**Red dot laser on a suction-cup arm: product brief**

**Who needs it and why**
- Fitters, shop-floor staff and hobby makers who mark, line up and point with both hands free.
- They need a battery laser that throws one red dot, on an adjustable arm with a suction cup.

**Market**
- 20,000 a year, as a middle-priced tool.

**Mounting**
- Holds on clean glass or a smooth bench, level or upright.
- Takes a 40 N pull straight off the surface.
- Goes on and comes off without tools, with no more than 35 N from the hand.
- The cup's footprint fits a circle of 85 mm.

**Aiming**
- On a bench, the beam turns all the way round and tilts at least 60° up and down from level.
- Once locked, every joint that sets the aim holds 0.4 N m.
- The laser also fits a photographic tripod: 1/4-20 UNC stud, up to 5.5 mm long.

**Light**
- Visible red and below 5 mW at all times, switching on included (Class 3R, IEC 60825-1).
- The user can make the dot smallest at any distance from 1 m up, and the setting stays.
- Stays on without a finger on the switch.
- At least 15 hours on one charge, from a cell the user can change.

**Size and mass**
- The laser itself is at most 185 mm long and 32 mm across, to fit a tool pouch.
- The whole weighs at most 280 g with its cell.

**Environment**
- Indoors, -10 to +50 °C, workshop dust, wiping with a damp cloth.

---

## What the brief asks of the cup and the joints

The hardest case for the cup is upright glass. If all 280 g hung 116 mm out, the reach of the arm below, the moment would be 2.75 N × 0.116 m = 0.32 N m. About the edge of a 58 mm seal that needs 0.32 / 0.029 = 11 N, so the 40 N pull governs.

The joints must hold 0.4 N m on hand tightening alone. The light must stay below 5 mW while the cell falls from 4.2 to 3.0 V.

| Choice | Alternative | At the brief's limits | Taken |
|---|---|---|---|
| Grip | Plain press-on cup | A pad that 10 N flattens pulls back with only about 10 N at rest | Cup with a cam lever |
| Arm | One captive 13 mm ball | A socket 10° past the equator and a 5.5 mm neck (25°) leave 55° of tilt; 60° is asked | Two balls between plates |
| Cell | 18650, about 69 mm long | Adds 34.5 mm: a 199 mm laser, against 185 mm | 16340 |
| Diode current | Series resistor | 25 mA at 4.2 V falls to 10 mA at 3.0 V (2.2 V diode) | Control by the diode's own light |

## Pulling a vacuum with a thumb

The pad is a soft cone, 1.5 mm thick. A plunger moulded into its centre hangs on the lever's cross pin. Folding the lever rolls two cams on the dome's crown; the pin rises from 6 to 8.5 mm above it and lifts the pad's centre 2.5 mm. The cams' corner stands 8.64 mm from the pin, so the lever locks 0.14 mm past centre.

The dome's 66 mm rim presses the pad's edge down, which is the seal. With the lever open, the return spring pushes with 2.3 N/mm × 6.9 mm = 16 N, enough to flatten the pad. The arm's post stands 23 mm off centre, leaving the middle to the lever.

## One knob for two balls

Two plates hold a 13 mm ball at each end, 33 mm apart, and one M4 bolt midway squeezes both. Each ball bears about 50° from the socket's axis, where it wedges.

- 0.4 N m on the knob gives about 0.4 / (0.25 × 0.004) = 400 N, or 200 N a ball.
- Friction of 0.17 resists the wedging too, so each seat carries 200 / (cos 50° + 0.17 × sin 50°) = 259 N.
- Two seats then hold 2 × 0.17 × 259 × 5.0 mm = 0.44 N m.

A peg on each plate runs in the other's channel and keeps the slack plates in line. The bolt's head sits in a hexagon pocket, so one hand works the wing knob.

## Heading and the tripod thread

The upper ball stud carries 1/4-20 UNC, and the clamp ring screws straight on to it or on to a tripod. A lock wheel jams against the ring's flat seat. An 18 mm wheel would hold the heading with only 0.2 to 0.25 N m, by estimate, where 0.4 is asked. The wheel is therefore 40 mm across: for the same finger force it holds at least 0.2 × 40 / 18 = 0.44 N m. Its rim still leaves the upper stud over 90° of swing to each side of the arm. The seat is 6.7 mm thick and the stud stands 5 mm in it. With the wheel run right back, the thread's end still keeps the stud's tip 0.1 mm short of the bore.

Four M3 screws, 60° either side of the top, push the barrel on to the bottom of the ring's 22.6 mm bore. That makes three lines of contact, which cannot rock.

## Keeping the light below 5 mW

A constant current won't do: by estimate the same light takes 18.5 mA at -10 °C and 30 mA at +50 °C, so a current set for heat is too strong in the cold. The driver therefore follows the diode's monitor photodiode and is set to 4.5 mW. Only its bare board is drawn: the circuit and its trimmer aren't in the model yet.

A press fit could strain the diode's glass seals. Its flange lies in a 5.64 mm slip seat instead, and a threaded ring clamps it on a shoulder. The 4.6 mm beam hole clears the can's 4.4 mm brim, so only the flange bears.

## Focus by a fine thread

With an 8 mm lens, going from far away to 1 m moves the lens 8² / 1000 = 0.064 mm. On a 0.5 mm pitch that is 46° of turn, easy to set by hand. A spring takes up the thread's play with 1.26 N/mm × 8.55 mm = 11 N. The head can go 0.5 mm inward from its nominal place, which covers errors in the diode's and lens's positions.

## Cell, switch and seals

The diode's case is positive, so the body carries the plus side and the cell goes in plus toward the tail. Anodising insulates; threads and contact faces stay bare. A latching switch sits under a silicone boot. Its board is clamped on a ledge in the tail cap, so the retaining ring's force stops there and the switch carries only the boot's squeeze. The body's two turning joints have 1 mm O-rings squeezed to 0.8 mm.

## Materials and processes at 20,000 a year

| Pieces | Material | Process | What it asks of the shape |
|---|---|---|---|
| Dome, plunger | ABS | Injection moulding | Cored lumps, draft |
| Lever, collar, lock wheel, wing knob | PA6-GF30 | Injection moulding; all but the lever over steel inserts | Gates off the bearing faces |
| Pad | TPU | Moulded over the plunger | Holes in the foot to key it |
| Boot | Silicone | Compression moulding | Flash at the back of the rim |
| Arm plates | Aluminium A380 | Die casting, painting | Draft of 2.5° or more, bare ball seats; one die, with a pin for the far plate's pocket |
| Ball studs | Steel C10C | Cold heading, thread rolling, black zinc | Neck at the thread's pitch diameter |
| Barrel, head, tail cap | Aluminium 6061-T6 | Turning, milling of the barrel's flats, anodising, laser-marking of the label | Head and cap knurled while solid |
| Clamp ring | Aluminium 6061-T6 | Sawn extrusion, turned, drilled, tapped, anodised | A keel that leaves the seat |
| Diode holder, diode ring, lens carrier, retaining ring | Brass C360 | Turning from bar | Spanner holes or a slot |
| Springs | Spring steel | Coiling, plating | Room short of solid |
| Switch washer | Stainless 304 | Blanking | Flat |
| Two boards | FR4 | Etching, reflow | Driver 0.8 mm thick, to slip between the diode's leads |

Bought: diode, lens, cell, switch, O-rings, screws, bolt, pins and threaded inserts.

## Order of assembly

1. Press the plus pin into the holder, clamp the diode, solder and bond the driver, and set the light on a power meter.
2. Screw the holder into the barrel; add focus spring and head with its lens.
3. Load boot, washer and switch board into the cap and tighten the retaining ring. Insert the cell and screw on the cap.
4. Set the insert in the dome's post. Stack spring and dome on the plunger, add the lever, press in the cross pin.
5. Screw in the lower stud by its collar, with epoxy.
6. Run the lock wheel on to the upper stud, close the plates round both balls, add the knob, then ring and laser.

## Check against the brief

The lock wheel's hold and the label's legibility must be tried before release. Whether the ring must be slimmer waits for the buyer's answer; the model that follows has no such ring.

| Target | Verdict |
|---|---|
| Hold on glass or bench, 40 N pull-off | To be tested. It needs 15 kPa over the 58 mm seal; the estimate is up to 75 kPa |
| 35 N hand force, no tools | To be tested; estimate 14 to 28 N at the paddle |
| 85 mm footprint | Met: 77 mm over the release tab |
| All round, 60° up and down | Met: with the arm upright, the laser's end meets the bench at about 70° down and 89° up; over the folded lever it is stopped at about 68° |
| 0.4 N m at every joint | To be tested. The lock wheel holds 0.44 N m at the low end of its estimate, and the balls hold 0.44 N m: both are narrow margins |
| Tripod stud up to 5.5 mm | Met: 6.7 mm of depth |
| Below 5 mW at all times | To be tested; estimate 4.8 mW at the worst restart. The circuit must also keep the light below 5 mW if the photodiode's signal is lost, which has to be worked out before release. The Class 3R label is laser-marked on the barrel's flats, clear of the ring. Each flat is 8.5 × 31 mm, and whether the label's words stay legible there has to be tried |
| Focus from 1 m, setting stays | Travel met: 1 m needs 0.064 mm, and each turn gives 0.5 mm; hold to be tested |
| Stays on | Met: latching switch |
| 15 hours, changeable cell | Met at room temperature: 700 mAh / 30 mA = 23 h. To be tested at -10 °C |
| 185 × 32 mm | Met for the laser out of its ring: 164 × 27.8 mm. With ring and screws left on it is about 36 mm across, which misses. To ask the buyer: may the ring stay behind, taken off with a hex key? If not, it needs headless screws and a slimmer section, to be worked out against the depth of the tripod thread |
| 280 g | Met: about 250 g, summed over the pieces |
| -10 to +50 °C, dust, damp cloth | To be tested, with the cup's grip at both ends of the range: TPU stiffens in the cold and softens in the heat |
| Middle price | Not costed; pieces, tools and assembly have to be priced at 20,000 a year |

Weak spots:
- About 5 N sideways at the front of the head can turn the heading.
- The spring doesn't bring the lever home over its last few degrees; the finger does.
- The dome can rock on its guide until the vacuum holds it.
- A 100 N shove on the lever may dent the dome. This is still open: the 2.4 mm rib under the paddle must be wider, or the dome's 2 mm wall thicker beneath it.
- The light's trimmer is out of reach once the laser is built.
- The lock wheel's gate lies only 0.2 mm below the ring's seat, so its mark must be trimmed.

design.py (build123d, millimetres) builds the pieces and their assembly, and ends with product, the parts list, where each made piece names the folder of its shop programs. Its other words: bodies: what moves as one, the first standing still; joins: how the copies of a body hold; joints: a tree, each at 0 in the pose drawn; after: joints that move first; holds_by: the pair that keeps a setting, or hand, or load; stops: copies that meet at the end of a range; followers: pushed along until they touch; springs: their two ends; order: each copy with the way it comes from, and how far; show: about six seconds of the product at work; stands: false if it is held, hung or bolted down; mounted: what a wall, door or bench holds; comes_out: pulls right out; yearly: how many are made in a year; spec: the ratings, loads, sizes and flows of such a product; turn: leaves its place by turning. Part 1 of 2:

FILE: design.py
"""Red dot laser in a ring clamp, on a double ball arm over a lever suction cup."""
from math import cos, hypot, pi, radians, sin, sqrt, tan

from build123d import *


DRAFT, WALL = 1, 2  # of the mouldings
UNC_D, UNC_PITCH = 6.35, 1.27  # 1/4-20 UNC, the tripod thread

# Suction cup, locked
PAD_D, PAD_T = 69, 2
RIM_LAND, PAD_SQUEEZE = 0.6, 0.25  # the dome's narrow foot, and how far it sinks into the pad
# The pad is a shallow, thin cone of about 75 Shore A that 10 N presses flat; with the lever open the return spring pushes with 16 N
SEAL_D, HUB_D, LIFT, CONE_T = 58, 29, 2.5, 1.5  # the pad's sealing land, its lifted centre and the cone between them
TAB_AT, TAB_D, TAB_NECK, TAB_T, TAB_ANGLE = 38, 9.5, 6.5, 1.4, 175
DOME_D, RIM_TOP, CAP_D, CAP_R, CROWN_D, CROWN_Z = 66, 5, 57.5, 38, 19, 17
POST_X, POST_D, POST_TOP, POST_BLEND = 23, 19.2, 19.5, 1
INSERT_D, INSERT_KNURL, INSERT_L, POST_INSERT_L = 8, 8.7, 6.4, 8  # 1/4-20 inserts
FOOT_D, FOOT_T, FOOT_COVER, SEAT_D = 25, 1.8, 1.3, 16.5  # plunger foot inside the pad
STEM_L, STEM_W, STEM_R = 10, 8.5, 2.5
GUIDE_L, GUIDE_D, STEM_PLAY = 7.5, 13.6, 0.25
PIN_D, PIN_L, PIN_FIT, PIN_PLAY = 3, 16, 0.03, 0.3
LEVER_W, LOBE_W, BOSS_R, BACK_R = 18.4, 4.4, 6, 5
LEVER_L, PADDLE_T, CREASE_X, PADDLE_DROP, FORK_X = 27.5, 2.4, 12.5, 5, 7.5
CAM_R, HEEL_X, WEB_DROP = 5, 8, 2.6  # the cam's corner and heel, and the underside of the web
STOP_W, STOP_H = 2.4, 13  # the rib under the paddle, before the dome's curve trims it
CAM_H = BOSS_R + LIFT
PADDLE_UNDER = -PADDLE_DROP - PADDLE_T
RIM_FOOT = PAD_T - PAD_SQUEEZE
OVER_CENTRE = hypot(BOSS_R - CAM_R, CAM_H - CAM_R) + CAM_R - CAM_H
PIN_Z = CROWN_Z + CAM_H
FOOT_Z = LIFT + FOOT_COVER
SEAT_Z = FOOT_Z + FOOT_T + FOOT_COVER

# Arm
NECK_D, NECK_R, STUD_L = 5.5, 1, 28
BALL_D, BALL_FLAT = 13, 0.4  # the flat is left by the heading punch
STUD_THREAD = 13  # it ends before the lock wheel lets the stud's tip reach the barrel
BALL_Z = 41.5
COLLAR_D, COLLAR_FOOT, COLLAR_RIBS = 16, 1.5, 44
WHEEL_D, WHEEL_H, WHEEL_BAND, WHEEL_RIBS = 40, 7, 2.8, 36  # wide enough for the fingers to lock the heading
INSERT_PROUD = 0.2  # the wheel's steel insert, not its plastic, jams against the ring
ARM_L, PLATE_W, PLATE_T, PLATE_GAP, PLATE_R, SOCKET_D = 33, 21, 2.8, 8.4, 0.8, 7.2
CUP_H, CUP_WALL, CUP_ANGLE = 0.4, 1.2, 50  # each ball bears only further than this from the socket's axis, where it wedges
RIB_L, RIB_W, RIB_H, RIB_R = 21, 2.2, 3.7, 0.8
SPINE_W, CHANNEL_W = 12, 5  # over and between the two inner ribs
PILLOW_L, PILLOW_H = 10, 2.5  # fills the channel round the bolt
PEG_X, PEG_L, PEG_W, PEG_H = 7, 2.5, 5.5, 3
DIE_DRAFT = 5  # of the die castings
BOLT_D, BOLT_L, BOLT_AF, BOLT_SINK, BOLT_PLAY = 4, 16, 7, 2.3, 0.3  # ISO 4017 M4
KNOB_L, KNOB_W, KNOB_TIP, KNOB_H, KNOB_INSERT_D = 24, 12, 3, 6, 7
KNOB_CORES = 13.5  # between the two core holes
PLATE_FACE = PLATE_GAP / 2 + PLATE_T
RIB_LEAN = RIB_H * tan(radians(DIE_DRAFT))

# Ring clamp
RING_D, RING_BORE, RING_L, RING_AT = 30, 22.6, 22, 75
SCREW_D, SCREW_L, SCREW_SPAN, SCREW_ANGLE = 3, 8, 13.5, 60
SEAT_W, SEAT_R, STUD_GRIP = 12, 18, 5  # the ring's flat seat on the lock wheel, and the stud's length in it

# Laser: outside
BODY_D, CAP_L, BARREL_L, FLANGE_T, FOCUS_GAP = 22, 27, 77, 1.2, 0.5
KNURL_PITCH, KNURL_DEPTH = 1.5, 0.25
CAP_LINES, CAP_GROOVE, CAP_MOUTH, BUTTON_D = (9, 19), (0.7, 0.3), 18, 16
CAP_KNURL = CAP_LINES[0] + CAP_GROOVE[0] / 2, CAP_LINES[1] - CAP_GROOVE[0] / 2
FLATS, FLATS_AF, FLATS_FROM, FLATS_TO = 6, 20.3, 4, 35  # the Class 3R label is laser-marked on them
HEAD_L, HEAD_D, CONE_L, GRIP_D, GRIP_L = 58.5, 27, 27.5, 27.8, 15
HEAD_KNURL = HEAD_L - GRIP_L + 0.4, HEAD_L - 1

# Laser: inside
TAIL_THREAD, HOLDER_THREAD, FOCUS_THREAD, LENS_THREAD = (20, 0.75), (18, 0.75), (18, 0.5), (9, 0.5)
CELL_D, CELL_L, CELL_BORE = 16.6, 34.5, 17.25  # 16340 cell
ORING_D, CORD, GLAND_D, GLAND_W, LAND_D, SLEEVE_D = 18.5, 1, 18.7, 1.3, 20.1, 20.3
TAIL_SPIGOT, TAIL_GLAND, BARREL_TAPPED = 10, 2.6, 10
CAP_BORE, LEDGE_D, LIP_D, LIP_T, CAP_SLEEVE = 19.2, 18, 16.5, 2.4, 3.5
BOOT_D, BOOT_RIM, BOOT_SQUEEZE, BOOT_SUNK = 17.8, 2, 0.4, 0.8
WASHER_T, WASHER_HOLE = 1, 6
TAIL_BOARD_D, TAIL_BOARD_T = 19, 1.6  # the retaining ring clamps its rim on the cap's ledge, which spares the switch
SWITCH_SIZE, KEY_D, KEY_H, KEY_TRAVEL = (12, 8, 6.5), 4, 2.3, 1.5
RETAINER_T, RETAINER_BORE, TOOL_HOLE, TOOL_SPAN = 3.5, 11, 2, 15
DRIVER_T, DRIVER_W = 0.8, 14.8  # it slips between the diode's leads
TONGUE_L, WIRE_NOTCH, WIRE_SUNK = 3, 1, 0.4  # the cell spring's end turn lies in a plated notch on each side of the tongue
HOLDER_BACK, HOLDER_FRONT, LAND_END, HEAD_GLAND = 8.5, 13, 6, 3.8
WELL_D, WELL_Z = 15, -6  # shallow, so that the diode's leads are soldered in the open
DIODE_D, DIODE_T, LEAD_D, LEAD_L, LEAD_CIRCLE = 5.6, 1.2, 0.45, 6.5, 2  # TO-18 laser can
DIODE_Z, DIODE_PLAY = -3.5, 0.04  # the back of its flange, in a slip seat
BRIM_D, BRIM_H = 4.4, 0.5  # the welded brim of the TO-18 can's cap, at its largest
BEAM_HOLE = 4.6  # it clears the brim, so that the holder's shoulder bears on the flange alone
DIODE_PROUD, DIODE_RELIEF = 0.5, (9.2, 1.1)  # the flange stands out of its seat, so that the diode ring bears on it alone
DIODE_THREAD, DIODE_RING_T, DIODE_RING_BORE, DIODE_RING_HOLE, DIODE_RING_SPAN = (9, 0.5), 2.3, 3.8, 1, 6
PLUS_D, PLUS_L, PLUS_HOLE, PLUS_SUNK, PLUS_X = 1, 8, 0.95, 3, 5.8  # the plus pin stands in the well's floor and lies on the driver
RECESS_D, RECESS_Z = 11.5, -1
SPANNER_HOLE, SPANNER_DEPTH, SPANNER_SPAN = 1.5, 3, 14.5  # a pin spanner screws the holder in
HEAD_SLEEVE, BULKHEAD_Z, BULKHEAD_T, HOOD_D = 5.3, 12.25, 6, 22
LENS_D, LENS_T, LENS_SUNK, APERTURE = 7, 2, 0.2, 5
LENS_STANDOFF = 8.65  # from the back of the diode to the back of the lens, in focus
CARRIER_D, CARRIER_T, NOSE_D, CARRIER_SLOT = 11.5, 2, 8.3, (1.5, 1)

# Stations along the beam, from the tail
WASHER_AT = LIP_T + BOOT_RIM - BOOT_SQUEEZE
SWITCH_AT = WASHER_AT + WASHER_T
TAIL_BOARD_AT = SWITCH_AT + SWITCH_SIZE[2]
CAP_TAPPED = TAIL_BOARD_AT + 1.6 * TAIL_THREAD[1]
RETAINER_AT = TAIL_BOARD_AT + TAIL_BOARD_T
HOLDER_AT = CAP_L + BARREL_L
LENS_AT = HOLDER_AT + DIODE_Z + LENS_STANDOFF
HEAD_AT = HOLDER_AT + FLANGE_T + FOCUS_GAP
CARRIER_AT = HEAD_AT + BULKHEAD_Z + BULKHEAD_T
CARRIER_L = CARRIER_AT - LENS_AT + LENS_SUNK

# Coil springs: wire, outside diameter, active coils, free length, fitted length
RETURN_SPRING = 1.2, SEAT_D, 2.5, 17.5, CROWN_Z - WALL - SEAT_Z
FOCUS_SPRING = 0.9, 11, 5, 23.5, HEAD_AT + BULKHEAD_Z - HOLDER_AT - RECESS_Z  # its 11 N right the head against the O-ring's drag
CELL_SPRING = 0.5, 6, 7, 18, 12
CELL_AT = RETAINER_AT + CELL_SPRING[4]
DRIVER_AT = CELL_AT + CELL_L + CELL_SPRING[4] - WIRE_SUNK
DRIVER_L = HOLDER_AT + WELL_Z - DRIVER_AT
WIRE_SPAN = CELL_SPRING[1] - CELL_SPRING[0]
PLUS_AT = PLUS_X, (DRIVER_T + PLUS_D) / 2, WELL_Z

BASE_TURN, ARM_TILT, KNOB_TURN = 12, 45, 22
STUD_TILT, STUD_LEAN, HEADING, BARREL_TURN, BUTTON_TURN = 20, 4.5, -7, -13, 50

UP = (Align.CENTER, Align.CENTER, Align.MIN)
DOWN = (Align.CENTER, Align.CENTER, Align.MAX)


def turned(outline):
    """A solid of revolution about z, from (diameter, z) corners."""
    with BuildPart() as body:
        with BuildSketch(Plane.XZ):
            with BuildLine():
                Polyline([(d / 2, z) for d, z in outline], close=True)
            make_face()
        revolve(axis=Axis.Z)
    return body.part


def tube(outer, bore, length):
    return turned([(bore, 0), (outer, 0), (outer, length), (bore, length)])


def ribbed(d, ribs, depth):
    """The outline of a grip with straight ribs."""
    with BuildSketch() as outline:
        with BuildLine():
            steps = [(d / 2 - depth * (k % 3 == 2), 2 * pi * k / (3 * ribs)) for k in range(3 * ribs)]
            Polyline([(r * cos(a), r * sin(a)) for r, a in steps], close=True)
        make_face()
    return outline.sketch


def knurl(d, z0, z1):
    """What a diamond knurl takes out of a round band: it leaves rows of pyramids, each row half a tooth on from the last."""
    teeth, rows = round(pi * d / KNURL_PITCH), round(2 * (z1 - z0) / KNURL_PITCH)

    def spot(k, row):
        r = d / 2 - KNURL_DEPTH * ((k + row) % 2 or row in (0, rows))
        return r * cos(pi * k / teeth), r * sin(pi * k / teeth), z0 + (z1 - z0) * row / rows

    facets = [[spot(k, row) for k in range(2 * teeth)] for row in (0, rows)]
    for row in range(rows):
        for k in range(2 * teeth):
            a, b = (k, k + 1) if (k + row) % 2 else (k + 1, k)
            facets += [[spot(a, row), spot(b, row + 1), tip] for tip in (spot(b, row), spot(a, row + 1))]
    return turned([(0, z0), (d + 1, z0), (d + 1, z1), (0, z1)]) - Solid(Shell([Face(Wire.make_polygon(corners)) for corners in facets]))


def make_plunger():
    """Origin: under the foot."""
    pin = PIN_Z - FOOT_Z
    with BuildPart() as plunger:
        with BuildSketch():
            Rectangle(STEM_L, STEM_W)
        extrude(amount=pin + STEM_L / 2, taper=DRAFT / 2)
        fillet(plunger.edges().filter_by(lambda e: e.length > pin), STEM_R)
        with BuildSketch(Plane.XZ):
            Rectangle(STEM_L + 1, pin, align=(Align.CENTER, Align.MIN))
            with Locations((0, pin)):
                Circle(STEM_L / 2 - 0.1)
        extrude(amount=STEM_W, both=True, mode=Mode.INTERSECT)
        Cylinder(FOOT_D / 2, FOOT_T, align=UP)
        Cylinder(SEAT_D / 2, SEAT_Z - FOOT_Z, align=UP)
        with PolarLocations((FOOT_D + SEAT_D) / 4 - 0.3, 6):  # the pad keys through these
            Hole(1, depth=SEAT_Z)
        with BuildSketch(Plane.XZ):
            with Locations((0, (SEAT_Z + CROWN_Z + 4) / 2 - FOOT_Z)):  # coring
                Rectangle(4, CROWN_Z + 3 - SEAT_Z)
        extrude(amount=STEM_W / 2, both=True, taper=-DRAFT, mode=Mode.SUBTRACT)
        with Locations(Pos(0, 0, pin) * Rot(90, 0, 0)):
            Cylinder((PIN_D + PIN_PLAY) / 2, STEM_W, mode=Mode.SUBTRACT)
    return plunger.part


def make_pad():
    with BuildPart() as pad:
        add(turned([(0, LIFT), (HUB_D, LIFT), (SEAL_D, 0), (PAD_D, 0), (PAD_D, TAB_T), (PAD_D - 1.5, PAD_T), (SEAL_D + 4, PAD_T),
                    (SEAL_D, CONE_T), (HUB_D + 3, LIFT + CONE_T - 0.3), (HUB_D - 1, SEAT_Z), (0, SEAT_Z)]))
        with BuildSketch():
            with Locations((TAB_AT, 0)):
                Circle(TAB_D / 2)
                Rectangle(TAB_D * 0.7, TAB_NECK, align=(Align.MAX, Align.CENTER))
        extrude(amount=TAB_T)
        with BuildSketch(Plane.XY.offset(TAB_T)):
            with Locations((TAB_AT - 0.5, 0), (TAB_AT + 1.5, 0)):
                SlotOverall(6, 0.8, rotation=90)
        extrude(amount=0.5)
        add(Pos(0, 0, FOOT_Z) * Rot(0, 0, -TAB_ANGLE) * make_plunger(), mode=Mode.SUBTRACT)
    return pad.part


def dome_room():
    """The hollow under the dome and inside its post."""
    with BuildPart() as room:
        with BuildSketch(Plane.XZ):
            with BuildLine():
                rim = Polyline((0, CROWN_Z - WALL), (0, 0), (DOME_D / 2 - RIM_LAND, 0), (DOME_D / 2 - RIM_LAND, RIM_FOOT),
                               (DOME_D / 2 - WALL + 0.2, RIM_TOP - WALL), (CAP_D / 2 - 1, RIM_TOP - WALL))
                cap = RadiusArc(rim @ 1, (CROWN_D / 2 - 0.3, CROWN_Z - WALL), WALL - CAP_R)
                Line(cap @ 1, rim @ 0)
            make_face()
        revolve(axis=Axis.Z)
        with BuildSketch():
            with Locations((POST_X, 0)):
                Circle(POST_D / 2 - 1.6)
        extrude(amount=POST_TOP - WALL - 0.5, taper=DRAFT)
    return room.part


def make_dome():
    with BuildPart() as dome:
        with BuildSketch(Plane.XZ) as section:
            with BuildLine():
                rim = Polyline((0, CROWN_Z), (0, RIM_FOOT), (DOME_D / 2, RIM_FOOT), (DOME_D / 2 - 0.1, RIM_TOP), (CAP_D / 2, RIM_TOP))
                cap = RadiusArc(rim @ 1, (CROWN_D / 2, CROWN_Z), -CAP_R)
                Line(cap @ 1, rim @ 0)
            make_face()
            fillet(section.vertices().sort_by(Axis.X)[-2], 0.25)
        revolve(axis=Axis.Z)
        with BuildSketch(Plane.XY.offset(RIM_TOP - 1)):
            with Locations((POST_X, 0)):
                Circle(POST_D / 2)
        extrude(amount=POST_TOP - RIM_TOP + 0.2, taper=DRAFT)
        fillet(dome.edges().filter_by(GeomType.BSPLINE), POST_BLEND)
        fillet(dome.edges().sort_by(Axis.Z)[-1], 0.6)
        with Locations((POST_X, 0, POST_TOP)):
            Cylinder(POST_D / 2 - 1.1, 1, align=DOWN)
        add(dome_room(), mode=Mode.SUBTRACT)
        with BuildSketch(Plane.XY.offset(POST_TOP)):  # boss for the insert
            with Locations((POST_X, 0)):
                Circle(INSERT_KNURL / 2 + WALL)
        extrude(amount=-POST_INSERT_L, taper=DRAFT)
        with BuildSketch(Plane.XY.offset(POST_TOP)):
            with Locations((POST_X, 0)):
                Circle(INSERT_D / 2 - 0.04)
        extrude(amount=-POST_INSERT_L, taper=DRAFT, mode=Mode.SUBTRACT)
        with BuildSketch(Plane.XY.offset(CROWN_Z - WALL)):  # sleeve that guides the plunger and centres the spring
            Circle(GUIDE_D / 2)
        extrude(amount=WALL - GUIDE_L, taper=DRAFT)
        for z, play in ((CROWN_Z, 0), (CROWN_Z - GUIDE_L, STEM_PLAY)):
            with BuildSketch(Plane.XY.offset(z)):
                RectangleRounded(STEM_L + play, STEM_W + play, STEM_R + play / 2)
        loft(mode=Mode.SUBTRACT)
    return dome.part


def lever_fork():
    """The room between the lever's cams and under its web."""
    with BuildPart() as fork:
        with BuildSketch(Plane.XZ):
            Polygon((BOSS_R + 2, -CAM_H - 1), (BOSS_R + 1, BOSS_R + 1), (0.2 - FORK_X, BOSS_R + 1), (-FORK_X, -WEB_DROP),
                    (1 - CREASE_X, PADDLE_UNDER), (0.8 - CREASE_X, -CAM_H - 1), align=None)
        extrude(amount=LEVER_W, both=True)
        with BuildSketch(Plane.YZ):
            with Locations((0, -CAM_H - 1)):
                Trapezoid(LEVER_W - 2 * LOBE_W, 2 * CAM_H, 90 - DRAFT, align=(Align.CENTER, Align.MIN))
        extrude(amount=LEVER_L, both=True, mode=Mode.INTERSECT)
    return fork.part


def lever_stop():
    """The rib that ties the paddle to the web, and lies on the dome when the lever is down."""
    with BuildPart() as rib:
        with BuildSketch(Plane.XZ):
            Polygon((-HEEL_X, -WEB_DROP), (-CREASE_X, PADDLE_UNDER + 1), (1.5 - LEVER_L, PADDLE_UNDER + 1), (1.5 - LEVER_L, PADDLE_UNDER),
                    (-HEEL_X, PADDLE_UNDER - STOP_H), align=None)
        extrude(amount=STOP_W, both=True)
        with BuildSketch(Plane.XY):
            with Locations((-HEEL_X, 0)):
                Rectangle(LEVER_L, STOP_W, align=(Align.MAX, Align.CENTER))
        extrude(amount=PADDLE_UNDER - STOP_H, taper=DRAFT, mode=Mode.INTERSECT)
        with Locations((0, 0, -CAM_H - sqrt(CAP_R ** 2 - CROWN_D ** 2 / 4))):
            Sphere(CAP_R, mode=Mode.SUBTRACT)
    return rib.part


def make_lever():
    """Origin: on the cross pin. The cam's corner stands higher than its flat, so the lever locks past centre."""
    with BuildPart() as lever:
        with BuildSketch(Plane.XZ) as side:
            with BuildLine():
                boss = CenterArc((0, 0), BOSS_R, 90, 45)
                Polyline(boss @ 1, (-CREASE_X, -PADDLE_DROP), (-LEVER_L, -PADDLE_DROP), (-LEVER_L, PADDLE_UNDER), (1 - CREASE_X, PADDLE_UNDER),
                         (-HEEL_X, -CAM_H), (BOSS_R, -CAM_H), (BOSS_R, BOSS_R), boss @ 0)
            make_face()
            cam, back = side.vertices().group_by(Axis.X)[-1].sort_by(Axis.Y)
            fillet(cam, CAM_R)
            fillet(side.vertices().sort_by_distance(back)[0], BACK_R)
        extrude(amount=LEVER_W / 2, both=True)
        with BuildSketch(Plane.XY.offset(-PADDLE_DROP)):  # grip ribs
            for r in range(25, 15, -2):
                Circle(r)
                Circle(r - 0.9, mode=Mode.SUBTRACT)
            with Locations((-LEVER_L / 2, 0)):
                Rectangle(LEVER_L, LEVER_W - 3.5, mode=Mode.INTERSECT)
        extrude(amount=0.4)
        with BuildSketch(Plane.XY.offset(-CAM_H)):
            Circle(LEVER_L - 0.1)
            Rectangle(2 * LEVER_L, LEVER_W, mode=Mode.INTERSECT)
        extrude(amount=2 * CAM_H, taper=DRAFT, mode=Mode.INTERSECT)
        add(lever_fork(), mode=Mode.SUBTRACT)
        add(lever_stop())
        with Locations(Rot(90, 0, 0)):
            Cylinder((PIN_D - PIN_FIT) / 2, LEVER_W, mode=Mode.SUBTRACT)
    return lever.part


def make_ball_stud():
    """Origin: the ball's centre."""
    with BuildPart() as stud:
        Sphere(BALL_D / 2)
        split(bisect_by=Plane.XY.offset(BALL_FLAT - BALL_D / 2))
        Cylinder(NECK_D / 2, STUD_L, align=UP)
        fillet(stud.edges().filter_by(GeomType.CIRCLE).filter_by_position(Axis.Z, BALL_D / 3, BALL_D / 2), NECK_R)
        with Locations((0, 0, STUD_L)):
            Cylinder(UNC_D / 2, STUD_THREAD, align=DOWN)
    return stud.part


def make_collar():
    with BuildPart() as collar:
        with BuildSketch(Plane.XY.offset(COLLAR_FOOT)):
            add(ribbed(COLLAR_D, COLLAR_RIBS, 0.3))
        extrude(amount=INSERT_L - COLLAR_FOOT - 1)
        with Locations((0, 0, INSERT_L)):
            Cone(COLLAR_D / 2 - 0.4, COLLAR_D / 2 - 1, 1, align=DOWN)
        Cylinder(COLLAR_D / 2 - 1.5, COLLAR_FOOT, align=UP)
        Hole(INSERT_D / 2)
    return collar.part


def make_lock_wheel():
    with BuildPart() as wheel:
        with BuildSketch():
            add(ribbed(WHEEL_D, WHEEL_RIBS, 0.8))
        extrude(amount=WHEEL_H - WHEEL_BAND, taper=DRAFT)
        with BuildSketch():
            Circle(WHEEL_D / 2 - 0.9)
        extrude(amount=WHEEL_H - INSERT_PROUD, taper=DRAFT)
        fillet(wheel.edges().sort_by(Axis.Z)[-1], 0.4)
        add(wheel_room(), mode=Mode.SUBTRACT)
        Hole(INSERT_D / 2)
    return wheel.part

def wheel_room():
    """Coring under the lock wheel, round its hub."""
    hub, rim, floor, top = INSERT_D + 3.2, WHEEL_D - 5, WHEEL_H - INSERT_L, WHEEL_H - WALL
    return turned([(0, 0), (rim, 0), (rim - 0.2, top), (hub + 0.15, top), (hub, floor), (0, floor)])

def plate_ribs():
    """The four ribs of an arm plate, with a radius at their roots and where they run out."""
    root = PLATE_GAP / 2
    with BuildPart() as ribs:
        with BuildSketch(Plane.YZ) as section:
            for y, width in (((PLATE_W - RIB_W) / 2, RIB_W), ((SPINE_W + CHANNEL_W) / 4, (SPINE_W - CHANNEL_W) / 2)):
                with Locations((y, root), (-y, root)):
                    Trapezoid(width, RIB_H, 90 - DIE_DRAFT, rotation=180, align=(Align.CENTER, Align.MIN))
            with Locations((0, root)):
                Rectangle(PLATE_W, 1, align=(Align.CENTER, Align.MIN))
            fillet(section.vertices().filter_by(lambda v: abs(v.Y - root) < 0.01 and abs(v.X) < PLATE_W / 2 - 1), RIB_R)
        extrude(amount=RIB_L, both=True)
        with BuildSketch(Plane.XZ) as side:
            with Locations((0, root)):
                Trapezoid(RIB_L + 2 * RIB_LEAN, RIB_H, 90 - 3 * DIE_DRAFT, rotation=180, align=(Align.CENTER, Align.MIN))
                Rectangle(ARM_L, 1, align=(Align.CENTER, Align.MIN))
            fillet(side.vertices().filter_by(lambda v: abs(v.Y - root) < 0.01 and abs(v.X) < ARM_L / 2 - 1), 2 * RIB_R)
        extrude(amount=PLATE_W, both=True, mode=Mode.INTERSECT)
        split(bisect_by=Plane.XY.offset(root), keep=Keep.BOTTOM)
    return ribs.part


def socket_room():
    """A ball's seat, and the relief above it that opens in the plate's face."""
    with BuildPart() as room:
        with BuildSketch(Plane.XZ):
            with BuildLine():
                seat = CenterArc((0, 0), BALL_D / 2, 0, 90 - CUP_ANGLE)
                Polyline(seat @ 1, (SOCKET_D / 2 + 0.1, PLATE_FACE - 1), (SOCKET_D / 2, PLATE_FACE), (0, PLATE_FACE), (0, 0), seat @ 0)
            make_face()
        revolve(axis=Axis.Z)
    return room.part


def bolt_room():
    return turned([(0, 0), (BOLT_D + BOLT_PLAY + PLATE_FACE * tan(radians(DIE_DRAFT)), 0), (BOLT_D + BOLT_PLAY, PLATE_FACE), (0, PLATE_FACE)])


def make_near_plate():
    """Origin: midway between the balls."""
    with BuildPart() as plate:
        with BuildSketch(Plane.XY.offset(PLATE_GAP / 2)):
            SlotCenterToCenter(ARM_L, PLATE_W)
        extrude(amount=PLATE_T, taper=DIE_DRAFT)
        fillet(plate.edges().group_by(Axis.Z)[-1], PLATE_R)
        add(plate_ribs())
        with BuildSketch(Plane.XY.offset(PLATE_GAP / 2)):
            with Locations((-PILLOW_L / 2, 0)):
                Rectangle(PILLOW_L / 2 + PEG_X, SPINE_W - 2, align=(Align.MIN, Align.CENTER))
        extrude(amount=-PILLOW_H, taper=DIE_DRAFT)
        with BuildSketch(Plane.XY.offset(PLATE_GAP / 2)):
            with Locations((PEG_X, 0)):
                Rectangle(PEG_L + 2 * RIB_LEAN, SPINE_W - 3)
        extrude(amount=-RIB_H, taper=DIE_DRAFT)
        with BuildSketch(Plane.XY.offset(PLATE_GAP / 2 - RIB_H)):  # a peg in the other plate's channel keeps the slack plates in line
            with Locations((PEG_X, 0)):
                Rectangle(PEG_L, PEG_W)
        extrude(amount=-PEG_H, taper=DIE_DRAFT)
        with BuildSketch(Plane.XY.offset(PLATE_GAP / 2)):
            with GridLocations(ARM_L, 0, 2, 1):
                Circle(sqrt(BALL_D ** 2 - PLATE_GAP ** 2) / 2 + CUP_WALL + CUP_H)
        extrude(amount=-CUP_H, taper=45)
        with GridLocations(ARM_L, 0, 2, 1):
            add(socket_room(), mode=Mode.SUBTRACT)
        add(bolt_room(), mode=Mode.SUBTRACT)
    return plate.part


def make_far_plate():
    with BuildPart() as plate:
        add(make_near_plate())
        with BuildSketch(Plane.XY.offset(PLATE_FACE - BOLT_SINK)):  # pocket that keeps the bolt from turning
            RegularPolygon((BOLT_AF + BOLT_PLAY / 2) / 2, 6, major_radius=False)
        extrude(amount=BOLT_SINK, taper=-DIE_DRAFT, mode=Mode.SUBTRACT)
    return plate.part


def make_wing_knob():
    with BuildPart() as knob:
        with BuildSketch() as lozenge:
            with BuildLine():
                tip, waist = KNOB_L / 2 + KNOB_TIP / 2, KNOB_W / 2 + 0.4
                Polyline((tip, 0), (0, waist), (-tip, 0), (0, -waist), close=True)
            make_face()
            fillet(lozenge.vertices().filter_by_position(Axis.X, -1, 1), 4)
            fillet(lozenge.vertices().filter_by(lambda v: abs(v.X) > KNOB_L / 2), KNOB_TIP / 2 - 0.3)
        extrude(amount=KNOB_H, taper=DRAFT)
        fillet(knob.edges().group_by(Axis.Z)[-1], 0.4)
        with BuildSketch():  # coring
            with GridLocations(KNOB_CORES, 0, 2, 1):
                Circle(1.5)
        extrude(amount=KNOB_H - WALL, taper=DRAFT, mode=Mode.SUBTRACT)
        Hole(KNOB_INSERT_D / 2)
    return knob.part


def ring_holes():
    """Each tapped hole of the ring, z pointing out of it: the stud's first."""
    screws = [Pos(0, 0, z) * Rot(0, 0, a) for a in (-SCREW_ANGLE, SCREW_ANGLE) for z in (-SCREW_SPAN / 2, SCREW_SPAN / 2)]
    return [Rot(0, -90, 0) * Pos(0, 0, SEAT_R), *[place * Rot(0, 90, 0) * Pos(0, 0, RING_D / 2) for place in screws]]


RING_OUT = [(RING_D - 0.6, -RING_L / 2), (RING_D, 0.3 - RING_L / 2), (RING_D, RING_L / 2 - 0.3), (RING_D - 0.6, RING_L / 2)]
RING_IN = [(RING_BORE + 0.6, -RING_L / 2), (RING_BORE, 0.3 - RING_L / 2), (RING_BORE, RING_L / 2 - 0.3), (RING_BORE + 0.6, RING_L / 2)]


def make_clamp_ring():
    with BuildPart() as ring:
        add(turned(RING_OUT + RING_IN[::-1]))
        with BuildSketch():
            with Locations((-SEAT_R, 0)):
                RectangleRounded(SEAT_R - RING_BORE / 2 - 1, SEAT_W, 0.5, align=(Align.MIN, Align.CENTER))
        extrude(amount=SEAT_W / 2, both=True)
        stud, *screws = ring_holes()
        with Locations(stud):
            Hole(UNC_D / 2, depth=RING_D / 2)
        with Locations(*screws):
            Hole(SCREW_D / 2, depth=RING_D / 2)
    return ring.part


CAP_OUT = [(BODY_D - 1, 0), (BODY_D, 0.5), (BODY_D, CAP_L - 0.2), (BODY_D - 0.4, CAP_L)]
CAP_IN = [(CAP_MOUTH, 0), (LIP_D, (CAP_MOUTH - LIP_D) / 2), (LIP_D, LIP_T), (LEDGE_D, LIP_T), (LEDGE_D, TAIL_BOARD_AT), (CAP_BORE, TAIL_BOARD_AT),
          (CAP_BORE, CAP_L - CAP_SLEEVE), (SLEEVE_D, CAP_L - CAP_SLEEVE), (SLEEVE_D, CAP_L - 0.5), (SLEEVE_D + 0.4, CAP_L)]


def make_tail_cap():
    with BuildPart() as cap:
        add(turned(CAP_OUT + CAP_IN[::-1]))
        with Locations(*[(0, 0, z - CAP_GROOVE[0] / 2) for z in CAP_LINES]):
            add(tube(BODY_D, BODY_D - 2 * CAP_GROOVE[1], CAP_GROOVE[0]), mode=Mode.SUBTRACT)
        with Locations((0, 0, CAP_TAPPED)):
            Cylinder(TAIL_THREAD[0] / 2, CAP_L, align=UP, mode=Mode.SUBTRACT)
        add(knurl(BODY_D, *CAP_KNURL), mode=Mode.SUBTRACT)
    return cap.part


BARREL_OUT = [(TAIL_THREAD[0] - 1, -TAIL_SPIGOT), (TAIL_THREAD[0], 0.5 - TAIL_SPIGOT), (TAIL_THREAD[0], -TAIL_GLAND),
              (LAND_D, GLAND_W - TAIL_GLAND), (LAND_D, 0), (BODY_D - 0.4, 0), (BODY_D, 0.2), (BODY_D, BARREL_L - 0.2), (BODY_D - 0.4, BARREL_L)]


def make_barrel():
    """Origin: the shoulder that the tail cap meets."""
    with BuildPart() as barrel:
        add(turned(BARREL_OUT + [(CELL_BORE, BARREL_L), (CELL_BORE, -TAIL_SPIGOT)]))
        with Locations((0, 0, -TAIL_GLAND)):
            add(tube(BODY_D, GLAND_D, GLAND_W), mode=Mode.SUBTRACT)
        with Locations((0, 0, BARREL_L)):
            Hole(HOLDER_THREAD[0] / 2, depth=BARREL_TAPPED)
        with BuildSketch(Plane.XY.offset(FLATS_FROM)):
            Circle(BODY_D)
            RegularPolygon(FLATS_AF / 2, FLATS, major_radius=False, mode=Mode.SUBTRACT)
        extrude(amount=FLATS_TO - FLATS_FROM, mode=Mode.SUBTRACT)
    return barrel.part


HOLDER_OUT = [(HOLDER_THREAD[0] - 1, -HOLDER_BACK), (HOLDER_THREAD[0], 0.5 - HOLDER_BACK), (HOLDER_THREAD[0], 0), (BODY_D, 0),
              (BODY_D, FLANGE_T), (LAND_D, FLANGE_T), (LAND_D, LAND_END), (FOCUS_THREAD[0], LAND_END),
              (FOCUS_THREAD[0], HOLDER_FRONT - 0.4), (FOCUS_THREAD[0] - 0.8, HOLDER_FRONT)]
SEAT_MOUTH = DIODE_Z + DIODE_PROUD
HOLDER_IN = [(WELL_D, -HOLDER_BACK), (WELL_D, WELL_Z), (DIODE_THREAD[0], WELL_Z), (DIODE_THREAD[0], SEAT_MOUTH),
             (DIODE_D + DIODE_PLAY, SEAT_MOUTH), (DIODE_D + DIODE_PLAY, DIODE_Z + DIODE_T), (BEAM_HOLE, DIODE_Z + DIODE_T),
             (BEAM_HOLE, RECESS_Z), (RECESS_D, RECESS_Z), (RECESS_D, HOLDER_FRONT)]
HOLDER_GROOVES = [(HOLDER_THREAD[0] - 1.1, -GLAND_W), (GLAND_D, HEAD_GLAND), (FOCUS_THREAD[0] - 0.8, LAND_END)]  # relief, O-ring, relief


def make_diode_holder():
    """Origin: the back of the flange."""
    with BuildPart() as holder:
        add(turned(HOLDER_OUT + HOLDER_IN[::-1]))
        for d, z in HOLDER_GROOVES:
            add(Pos(0, 0, z) * tube(BODY_D, d, GLAND_W), mode=Mode.SUBTRACT)
        with Locations((0, 0, HOLDER_FRONT)), GridLocations(SPANNER_SPAN, 0, 2, 1):
            Hole(SPANNER_HOLE / 2, depth=SPANNER_DEPTH)
        with Locations((0, 0, SEAT_MOUTH)):
            Cylinder(DIODE_RELIEF[0] / 2, DIODE_RELIEF[1], align=DOWN, mode=Mode.SUBTRACT)
        with Locations(PLUS_AT):
            Cylinder(PLUS_HOLE / 2, PLUS_SUNK, align=UP, mode=Mode.SUBTRACT)
    return holder.part


DIODE_RING_OUT = [(DIODE_THREAD[0] - 0.7, 0), (DIODE_THREAD[0], 0.35), (DIODE_THREAD[0], DIODE_RING_T)]


def make_diode_ring():
    """Origin: the face that clamps the diode's flange on the holder's shoulder. A pin spanner drives it."""
    with BuildPart() as ring:
        add(turned(DIODE_RING_OUT + [(DIODE_RING_BORE, DIODE_RING_T), (DIODE_RING_BORE, 0)]))
        with GridLocations(DIODE_RING_SPAN, 0, 2, 1):
            Hole(DIODE_RING_HOLE / 2)
    return ring.part


HEAD_OUT = [(BODY_D - 0.4, 0), (BODY_D, 0.2), (HEAD_D, CONE_L), (HEAD_D, HEAD_L - GRIP_L), (GRIP_D, HEAD_KNURL[0]),
            (GRIP_D, HEAD_KNURL[1]), (GRIP_D - 2, HEAD_L)]
HEAD_IN = [(SLEEVE_D + 0.4, 0), (SLEEVE_D, 0.5), (SLEEVE_D, HEAD_SLEEVE), (FOCUS_THREAD[0], HEAD_SLEEVE), (FOCUS_THREAD[0], BULKHEAD_Z),
           (LENS_THREAD[0], BULKHEAD_Z), (LENS_THREAD[0], BULKHEAD_Z + BULKHEAD_T), (HOOD_D, BULKHEAD_Z + BULKHEAD_T),
           (HOOD_D, HEAD_L - 1), (HOOD_D + 2, HEAD_L)]
HEAD_RELIEF = FOCUS_THREAD[0] + 0.2


def make_head():
    with BuildPart() as head:
        add(turned(HEAD_OUT + HEAD_IN[::-1]))
        with Locations((0, 0, BULKHEAD_Z)):
            Cylinder(HEAD_RELIEF / 2, GLAND_W, align=DOWN, mode=Mode.SUBTRACT)
        add(knurl(GRIP_D, *HEAD_KNURL), mode=Mode.SUBTRACT)
    return head.part


CARRIER_OUT = [(NOSE_D, -CARRIER_L), (NOSE_D, -BULKHEAD_T), (LENS_THREAD[0], 0.4 - BULKHEAD_T), (LENS_THREAD[0], 0), (CARRIER_D, 0),
               (CARRIER_D, CARRIER_T)]
CARRIER_IN = [(LENS_D + 0.05, -CARRIER_L), (LENS_D + 0.05, LENS_SUNK + LENS_T - CARRIER_L), (APERTURE, LENS_SUNK + LENS_T - CARRIER_L),
              (APERTURE, CARRIER_T)]


def make_lens_carrier():
    """Origin: the face that meets the head's bulkhead. It goes in through the hood, lens first, and is driven by the slot in its flange."""
    with BuildPart() as carrier:
        add(turned(CARRIER_OUT + CARRIER_IN[::-1]))
        add(Pos(0, 0, -GLAND_W) * tube(CARRIER_D, NOSE_D, GLAND_W), mode=Mode.SUBTRACT)
        with Locations((0, 0, CARRIER_T)):
            Box(CARRIER_D + 1, *CARRIER_SLOT, align=DOWN, mode=Mode.SUBTRACT)
    return carrier.part


RETAINER_OUT = [(TAIL_THREAD[0] - 1, 0), (TAIL_THREAD[0], 0.5), (TAIL_THREAD[0], RETAINER_T - 0.5), (TAIL_THREAD[0] - 1, RETAINER_T)]


def make_retaining_ring():
    with BuildPart() as ring:
        add(turned(RETAINER_OUT + [(RETAINER_BORE, RETAINER_T), (RETAINER_BORE, 0)]))
        with GridLocations(TOOL_SPAN, 0, 2, 1):
            Hole(TOOL_HOLE / 2)
    return ring.part


def boot_room():
    """The hollow of the boot, round the pip that presses the switch."""
    roof, pip, rim = BOOT_SUNK + 1.2, SWITCH_AT - KEY_H, LIP_T + BOOT_RIM
    return turned([(0, pip), (KEY_D, pip), (KEY_D + 0.5, roof), (BUTTON_D - 2, roof), (BUTTON_D - 2, rim), (0, rim)])


def make_boot():
    with BuildPart() as boot:
        with Locations((0, 0, BOOT_SUNK)):
            Cylinder(BUTTON_D / 2, LIP_T - BOOT_SUNK, align=UP)
        fillet(boot.edges().sort_by(Axis.Z)[0], 0.8)
        with Locations((0, 0, LIP_T)):
            Cylinder(BOOT_D / 2, BOOT_RIM, align=UP)
        add(boot_room(), mode=Mode.SUBTRACT)
        with BuildSketch(Plane.XY.offset(BOOT_SUNK)):  # relief on the button: an open ring and a bar
            with BuildLine():
                arc = CenterArc((0, 0), 4.6, 40, 280)
            SlotArc(arc, 1.3)
            with Locations((2.6, 0)):
                SlotOverall(7.5, 1.3)
        extrude(amount=-0.5)
    return boot.part


def make_switch_washer():
    return tube(BOOT_D, WASHER_HOLE, WASHER_T)


def make_tail_board():
    with BuildPart() as board:
        Cylinder(TAIL_BOARD_D / 2, TAIL_BOARD_T, align=UP)
    return board.part


def make_driver_board():
    """Origin: the root of the tongue. The other end stands on the floor of the holder's well."""
    with BuildPart() as board:
        with BuildSketch() as outline:
            Rectangle(DRIVER_L, DRIVER_W, align=(Align.MIN, Align.CENTER))
            Rectangle(TONGUE_L, WIRE_SPAN - WIRE_NOTCH, align=(Align.MAX, Align.CENTER))
            fillet(outline.vertices().filter_by(lambda v: abs(v.X) > 1 or abs(v.Y) > WIRE_SPAN), 0.5)
            with GridLocations(0, WIRE_SPAN, 1, 2):
                Circle(WIRE_NOTCH / 2, mode=Mode.SUBTRACT)
        extrude(amount=DRIVER_T)
    return board.part


def coil(wire, outer, coils, free, fitted):
    """The room that a fitted coil spring takes."""
    return tube(outer, outer - 2 * wire, fitted)


def make_return_spring():
    return coil(*RETURN_SPRING)


def make_focus_spring():
    return coil(*FOCUS_SPRING)


def make_cell_spring():
    return coil(*CELL_SPRING)


# Bought parts; the inserts and the pins are drawn without their knurls
def make_post_insert():
    tip = INSERT_D - 2 * POST_INSERT_L * tan(radians(DRAFT))
    return turned([(UNC_D, 0), (tip, 0), (INSERT_D, POST_INSERT_L), (UNC_D, POST_INSERT_L)])


def make_nut_insert():
    return tube(INSERT_D, UNC_D, INSERT_L)


def make_knob_insert():
    return tube(KNOB_INSERT_D, BOLT_D, KNOB_H)


def make_cross_pin():
    return turned([(0, 0), (PIN_D - 0.6, 0), (PIN_D, 0.3), (PIN_D, PIN_L - 0.3), (PIN_D - 0.6, PIN_L), (0, PIN_L)])


def make_plus_pin():
    with BuildPart() as pin:
        Cylinder(PLUS_D / 2, PLUS_L, align=DOWN)
    return pin.part


def make_arm_bolt():
    with BuildPart() as bolt:
        with BuildSketch():
            RegularPolygon(BOLT_AF / 2, 6, major_radius=False)
        extrude(amount=2.8)
        Cylinder(BOLT_D / 2, BOLT_L, align=DOWN)
    return bolt.part


def make_clamp_screw():
    with BuildPart() as screw:
        add(turned([(0, 0), (6, 0), (6, -0.2), (SCREW_D, -1.7), (SCREW_D, 0.3 - SCREW_L), (SCREW_D - 0.6, -SCREW_L), (0, -SCREW_L)]))
        with BuildSketch():
            RegularPolygon(1, 6, major_radius=False)
        extrude(amount=-1.2, mode=Mode.SUBTRACT)
    return screw.part


def make_o_ring():
    with BuildPart() as ring:
        Torus((ORING_D + CORD) / 2, CORD / 2)
    return ring.part


def make_cell():
    """Plus at z = 0."""
    return turned([(0, 0), (6.6, 0), (6.6, 1.2), (CELL_D - 0.8, 1.2), (CELL_D, 1.6), (CELL_D, CELL_L - 0.4), (CELL_D - 0.8, CELL_L), (0, CELL_L)])


def make_laser_diode():
    with BuildPart() as diode:
        Cylinder(DIODE_D / 2, DIODE_T, align=UP)
        Cylinder(BRIM_D / 2, DIODE_T + BRIM_H, align=UP)
        Cylinder(1.78, DIODE_T + 2.3, align=UP)
        with PolarLocations(LEAD_CIRCLE / 2, 3, start_angle=-45, angular_range=270):
            Cylinder(LEAD_D / 2, LEAD_L, align=DOWN)
    return diode.part


def make_lens():
    with BuildPart() as lens:
        with Locations((0, 0, LENS_T - 3.1)):
            Sphere(3.9)
        split(bisect_by=Plane.XY.offset(LENS_T))
        Cylinder(LENS_D / 2, LENS_T, align=UP)
    return lens.part


def make_switch_body():
    with BuildPart() as body:
        Box(*SWITCH_SIZE, align=UP)
        Cylinder(KEY_D / 2 + 0.05, 1 + KEY_TRAVEL, align=UP, mode=Mode.SUBTRACT)
        with Locations((0, 0, SWITCH_SIZE[2])):  # its two terminals
            Box(SWITCH_SIZE[0] + 3.5, 2, 0.3, align=DOWN)
    return body.part


def make_switch_key():
    with BuildPart() as key:
        Cylinder(KEY_D / 2, KEY_H + 1, align=UP)
    return key.part


BASE = Rot(0, 0, BASE_TURN)
POST = BASE * Pos(POST_X, 0, POST_TOP)
PIVOT = BASE * Pos(0, 0, PIN_Z)
LOW_BALL = Pos((BASE * Pos(POST_X, 0, BALL_Z)).position)
ARM = LOW_BALL * Rot(0, -90 - ARM_TILT, 0) * Rot(90, 0, 0) * Pos(ARM_L / 2, 0, 0)  # x up the arm, z toward the knob
FAR = ARM * Rot(0, 180, 0)
KNOB = ARM * Pos(0, 0, PLATE_FACE) * Rot(0, 0, KNOB_TURN)
TOP_BALL = Pos((ARM * Pos(ARM_L / 2, 0, 0)).position) * Rot(STUD_LEAN, STUD_TILT, HEADING)
WHEEL_TOP = STUD_L - STUD_GRIP
RING = TOP_BALL * Pos(0, 0, WHEEL_TOP + SEAT_R) * Rot(-90, 0, -90)  # x up, z along the beam
DROP = (RING_BORE - BODY_D) / 2
LASER = RING * Pos(-DROP, 0, -RING_AT) * Rot(0, 0, BARREL_TURN)
SCREW_TIP = sqrt(BODY_D ** 2 / 4 - (DROP * sin(radians(SCREW_ANGLE))) ** 2) - DROP * cos(radians(SCREW_ANGLE))

SCREWS = [RING * hole * Pos(0, 0, SCREW_TIP + SCREW_L - RING_D / 2) for hole in ring_holes()[1:]]


def station(z):
    return LASER * Pos(0, 0, z)


def at(place, z=0):
    return list((place * Pos(0, 0, z)).position)


def way(place, sign=1):
    return list(place.z_axis.direction * sign)

if __name__ == "__main__":
    stud, insert, o_ring, cell_spring, screw = make_ball_stud(), make_nut_insert(), make_o_ring(), make_cell_spring(), make_clamp_screw()
    assembly = Compound(children=[
        BASE * Rot(0, 0, TAB_ANGLE) * make_pad(),  # Pad-1
        BASE * Pos(0, 0, FOOT_Z) * make_plunger(),  # Plunger-1
        Pos(0, 0, SEAT_Z) * make_return_spring(),  # Return spring-1
        BASE * make_dome(),  # Dome-1
        PIVOT * make_lever(),  # Lever-1
        PIVOT * Rot(90, 0, 0) * Pos(0, 0, -PIN_L / 2) * make_cross_pin(),  # Cross pin-1
        POST * Pos(0, 0, -POST_INSERT_L) * make_post_insert(),  # Post insert-1
        POST * make_collar(),  # Collar-1
        POST * insert,  # Nut insert-1
        LOW_BALL * Rot(180, 0, 0) * stud,  # Ball stud-1
        ARM * make_near_plate(),  # Near plate-1
        FAR * make_far_plate(),  # Far plate-1
        FAR * Pos(0, 0, PLATE_FACE - BOLT_SINK) * make_arm_bolt(),  # Arm bolt-1
        KNOB * make_wing_knob(),  # Wing knob-1
        KNOB * make_knob_insert(),  # Knob insert-1
        TOP_BALL * stud,  # Ball stud-2
        TOP_BALL * Pos(0, 0, WHEEL_TOP - WHEEL_H) * make_lock_wheel(),  # Lock wheel-1
        TOP_BALL * Pos(0, 0, WHEEL_TOP - INSERT_L) * insert,  # Nut insert-2
        RING * make_clamp_ring(),  # Clamp ring-1
        *[place * screw for place in SCREWS],  # Clamp screw
        station(0) * make_tail_cap(),  # Tail cap-1
        station(0) * Rot(0, 0, BUTTON_TURN) * make_boot(),  # Boot-1
        station(WASHER_AT) * make_switch_washer(),  # Switch washer-1
        station(SWITCH_AT) * make_switch_body(),  # Switch body-1
        station(SWITCH_AT - KEY_H) * make_switch_key(),  # Switch key-1
        station(RETAINER_AT) * Rot(180, 0, 0) * make_tail_board(),  # Tail board-1
        station(RETAINER_AT) * make_retaining_ring(),  # Retaining ring-1
        station(RETAINER_AT) * cell_spring,  # Cell spring-1
        station(CELL_AT) * make_cell(),  # Cell-1
        station(CELL_AT + CELL_L) * cell_spring,  # Cell spring-2
        station(CAP_L) * make_barrel(),  # Barrel-1
        station(CAP_L - TAIL_GLAND + GLAND_W / 2) * o_ring,  # O-ring-1
        station(DRIVER_AT) * Rot(-90, 0, -90) * Pos(0, 0, -DRIVER_T / 2) * make_driver_board(),  # Driver board-1
        station(HOLDER_AT) * make_diode_holder(),  # Diode holder-1
        station(HOLDER_AT + DIODE_Z) * make_laser_diode(),  # Laser diode-1
        station(HOLDER_AT + DIODE_Z) * Rot(180, 0, 90) * make_diode_ring(),  # Diode ring-1
        station(HOLDER_AT + PLUS_SUNK) * Pos(PLUS_AT) * make_plus_pin(),  # Plus pin-1
        station(HOLDER_AT + HEAD_GLAND + GLAND_W / 2) * o_ring,  # O-ring-2
        station(HOLDER_AT + RECESS_Z) * make_focus_spring(),  # Focus spring-1
        station(CARRIER_AT) * make_lens_carrier(),  # Lens carrier-1
        station(LENS_AT) * make_lens(),  # Lens-1
        station(HEAD_AT) * make_head(),  # Head-1
    ])


def made(name, material, finish, **more):
    return {name: {"folder": name.lower().replace(" ", "_"), "material": material, "finish": finish, **more}}


def thread(male, size, start, end):
    return {"male": male, "d": size[0], "pitch": size[1], "from": [0, 0, start], "to": [0, 0, end]}


def put(copy, side=None, travel=0):
    return {"put": [copy], "from": side, "travel": travel} if side else {"put": [copy]}


def group(name, *steps):
    return {"group": name, "steps": list(steps)}


UNC, ALLOY, BRASS = (UNC_D, UNC_PITCH), "aluminium 6061-T6", "brass C360"
ANODISED, PAINTED, BLACK = "#1d1d20 anodised", "#1d1d20 paint", "black plastic"
SWITCH = "latching push switch 12 x 8, 30 V 1 A"
Z, BEAM, BACK = [0, 0, 1], way(LASER), way(LASER, -1)
PIN_AXIS = list(PIVOT.y_axis.direction)
CLAMP_SCREWS = [f"Clamp screw-{k + 1}" for k in range(len(SCREWS))]

product = {
    "name": "Red dot laser on a suction-cup arm",
    "yearly": 20000,
    "pieces": {
        **made("Pad", "TPU", "clear"),
        **made("Plunger", "ABS", BLACK),
        **made("Return spring", "spring steel", "zinc steel"),
        **made("Dome", "ABS", BLACK),
        **made("Lever", "PA6-GF30", BLACK),
        **made("Collar", "PA6-GF30", BLACK),
        **made("Ball stud", "cold-heading steel C10C", "blackened steel",  # black zinc plate
               threads=[thread(True, UNC, STUD_L - STUD_THREAD, STUD_L)]),
        **made("Near plate", "aluminium A380", PAINTED),
        **made("Far plate", "aluminium A380", PAINTED),
        **made("Wing knob", "PA6-GF30", BLACK),
        **made("Lock wheel", "PA6-GF30", BLACK),
        **made("Clamp ring", ALLOY, ANODISED, threads=[
            {"male": False, "d": d, "pitch": pitch, "from": at(hole), "to": at(hole, RING_BORE / 2 - hypot(hole.position.X, hole.position.Y))}
            for hole, (d, pitch) in zip(ring_holes(), [UNC] + 4 * [(SCREW_D, 0.5)])]),
        **made("Tail cap", ALLOY, ANODISED, threads=[thread(False, TAIL_THREAD, CAP_TAPPED, CAP_L - CAP_SLEEVE)]),
        **made("Boot", "silicone", "black rubber"),
        **made("Switch washer", "stainless steel 304", "stainless steel"),
        **made("Tail board", "FR4", "green"),
        **made("Retaining ring", BRASS, "brass", threads=[thread(True, TAIL_THREAD, 0, RETAINER_T)]),
        **made("Cell spring", "spring steel", "nickel"),
        **made("Barrel", ALLOY, ANODISED, threads=[thread(True, TAIL_THREAD, -TAIL_SPIGOT, -TAIL_GLAND),
                                                   thread(False, HOLDER_THREAD, BARREL_L - BARREL_TAPPED, BARREL_L)]),
        **made("Driver board", "FR4", "green"),
        **made("Diode holder", BRASS, "brass", threads=[thread(True, HOLDER_THREAD, -HOLDER_BACK, -GLAND_W),
                                                        thread(True, FOCUS_THREAD, LAND_END + GLAND_W, HOLDER_FRONT),
                                                        thread(False, DIODE_THREAD, WELL_Z, SEAT_MOUTH - DIODE_RELIEF[1])]),
        **made("Diode ring", BRASS, "brass", threads=[thread(True, DIODE_THREAD, 0, DIODE_RING_T)]),
        **made("Focus spring", "spring steel", "zinc steel"),
        **made("Lens carrier", BRASS, "brass", threads=[thread(True, LENS_THREAD, -BULKHEAD_T, -GLAND_W)]),
        **made("Head", ALLOY, ANODISED, threads=[thread(False, FOCUS_THREAD, HEAD_SLEEVE, BULKHEAD_Z - GLAND_W),
                                                 thread(False, LENS_THREAD, BULKHEAD_Z, BULKHEAD_Z + BULKHEAD_T)]),
        "Cross pin": {"bought": "hinge pin 3 x 16, knurled to 3.25 over 3 mm at one end", "material": "steel", "finish": "blackened steel"},
        "Post insert": {"bought": "knurled taper heat-set insert 1/4-20 x 8, for an 8 mm hole", "material": "brass", "finish": "brass",
                        "threads": [thread(False, UNC, 0, POST_INSERT_L)]},
        "Nut insert": {"bought": "knurled mould-in insert 1/4-20 x 6.4", "material": "steel", "finish": "blackened steel",
                       "threads": [thread(False, UNC, 0, INSERT_L)]},
        "Knob insert": {"bought": "knurled mould-in insert M4 x 6", "material": "steel", "finish": "dark grey steel",
                        "threads": [thread(False, (BOLT_D, 0.7), 0, KNOB_H)]},
        "Arm bolt": {"bought": "ISO4017 M4x16", "finish": "blackened steel"},
        "Clamp screw": {"bought": "countersunk socket screw DIN 7991 M3x8", "material": "stainless steel", "finish": "stainless steel",
                        "threads": [thread(True, (SCREW_D, 0.5), -1.7, -SCREW_L)]},
        "O-ring": {"bought": "ORING 18.5x1", "material": "rubber NBR"},
        "Cell": {"bought": "protected lithium-ion cell 16340, 3.7 V 700 mAh", "finish": "blue plastic", "grams": 17},  # taken out to charge
        "Switch body": {"bought": SWITCH, "finish": BLACK, "grams": 1},
        "Switch key": {"bought": SWITCH, "finish": "white plastic", "grams": 0.1},
        "Laser diode": {"bought": "red laser diode TO-18, 650 nm 5 mW, 2.2 V 25 mA (35 mA at most), with monitor photodiode, case positive",
                        "finish": "brass", "grams": 0.3},
        "Plus pin": {"bought": "tinned press-in solder pin 1 x 8, knurled to 1.1 over 3 mm at one end", "material": "phosphor bronze", "finish": "tin"},
        "Lens": {"bought": "collimating lens 7 mm, f 8", "material": "acrylic", "finish": "clear"},
    },
    "bodies": {
        "pad": ["Pad-1", "Plunger-1"],
        "dome": ["Dome-1", "Post insert-1", "Collar-1", "Nut insert-1", "Ball stud-1"],
        "lever": ["Lever-1", "Cross pin-1"],
        "arm": ["Near plate-1", "Far plate-1", "Arm bolt-1"],
        "knob": ["Wing knob-1", "Knob insert-1"],
        "stud": ["Ball stud-2"],
        "wheel": ["Lock wheel-1", "Nut insert-2"],
        "laser": ["Clamp ring-1", *CLAMP_SCREWS, "Barrel-1", "O-ring-1", "O-ring-2", "Diode holder-1", "Laser diode-1", "Driver board-1",
                  "Diode ring-1", "Plus pin-1", "Cell spring-2", "Cell-1"],
        "tail": ["Tail cap-1", "Boot-1", "Switch washer-1", "Switch body-1", "Tail board-1", "Retaining ring-1", "Cell spring-1"],
        "head": ["Head-1", "Lens carrier-1", "Lens-1"],
        "key": ["Switch key-1"],
    },
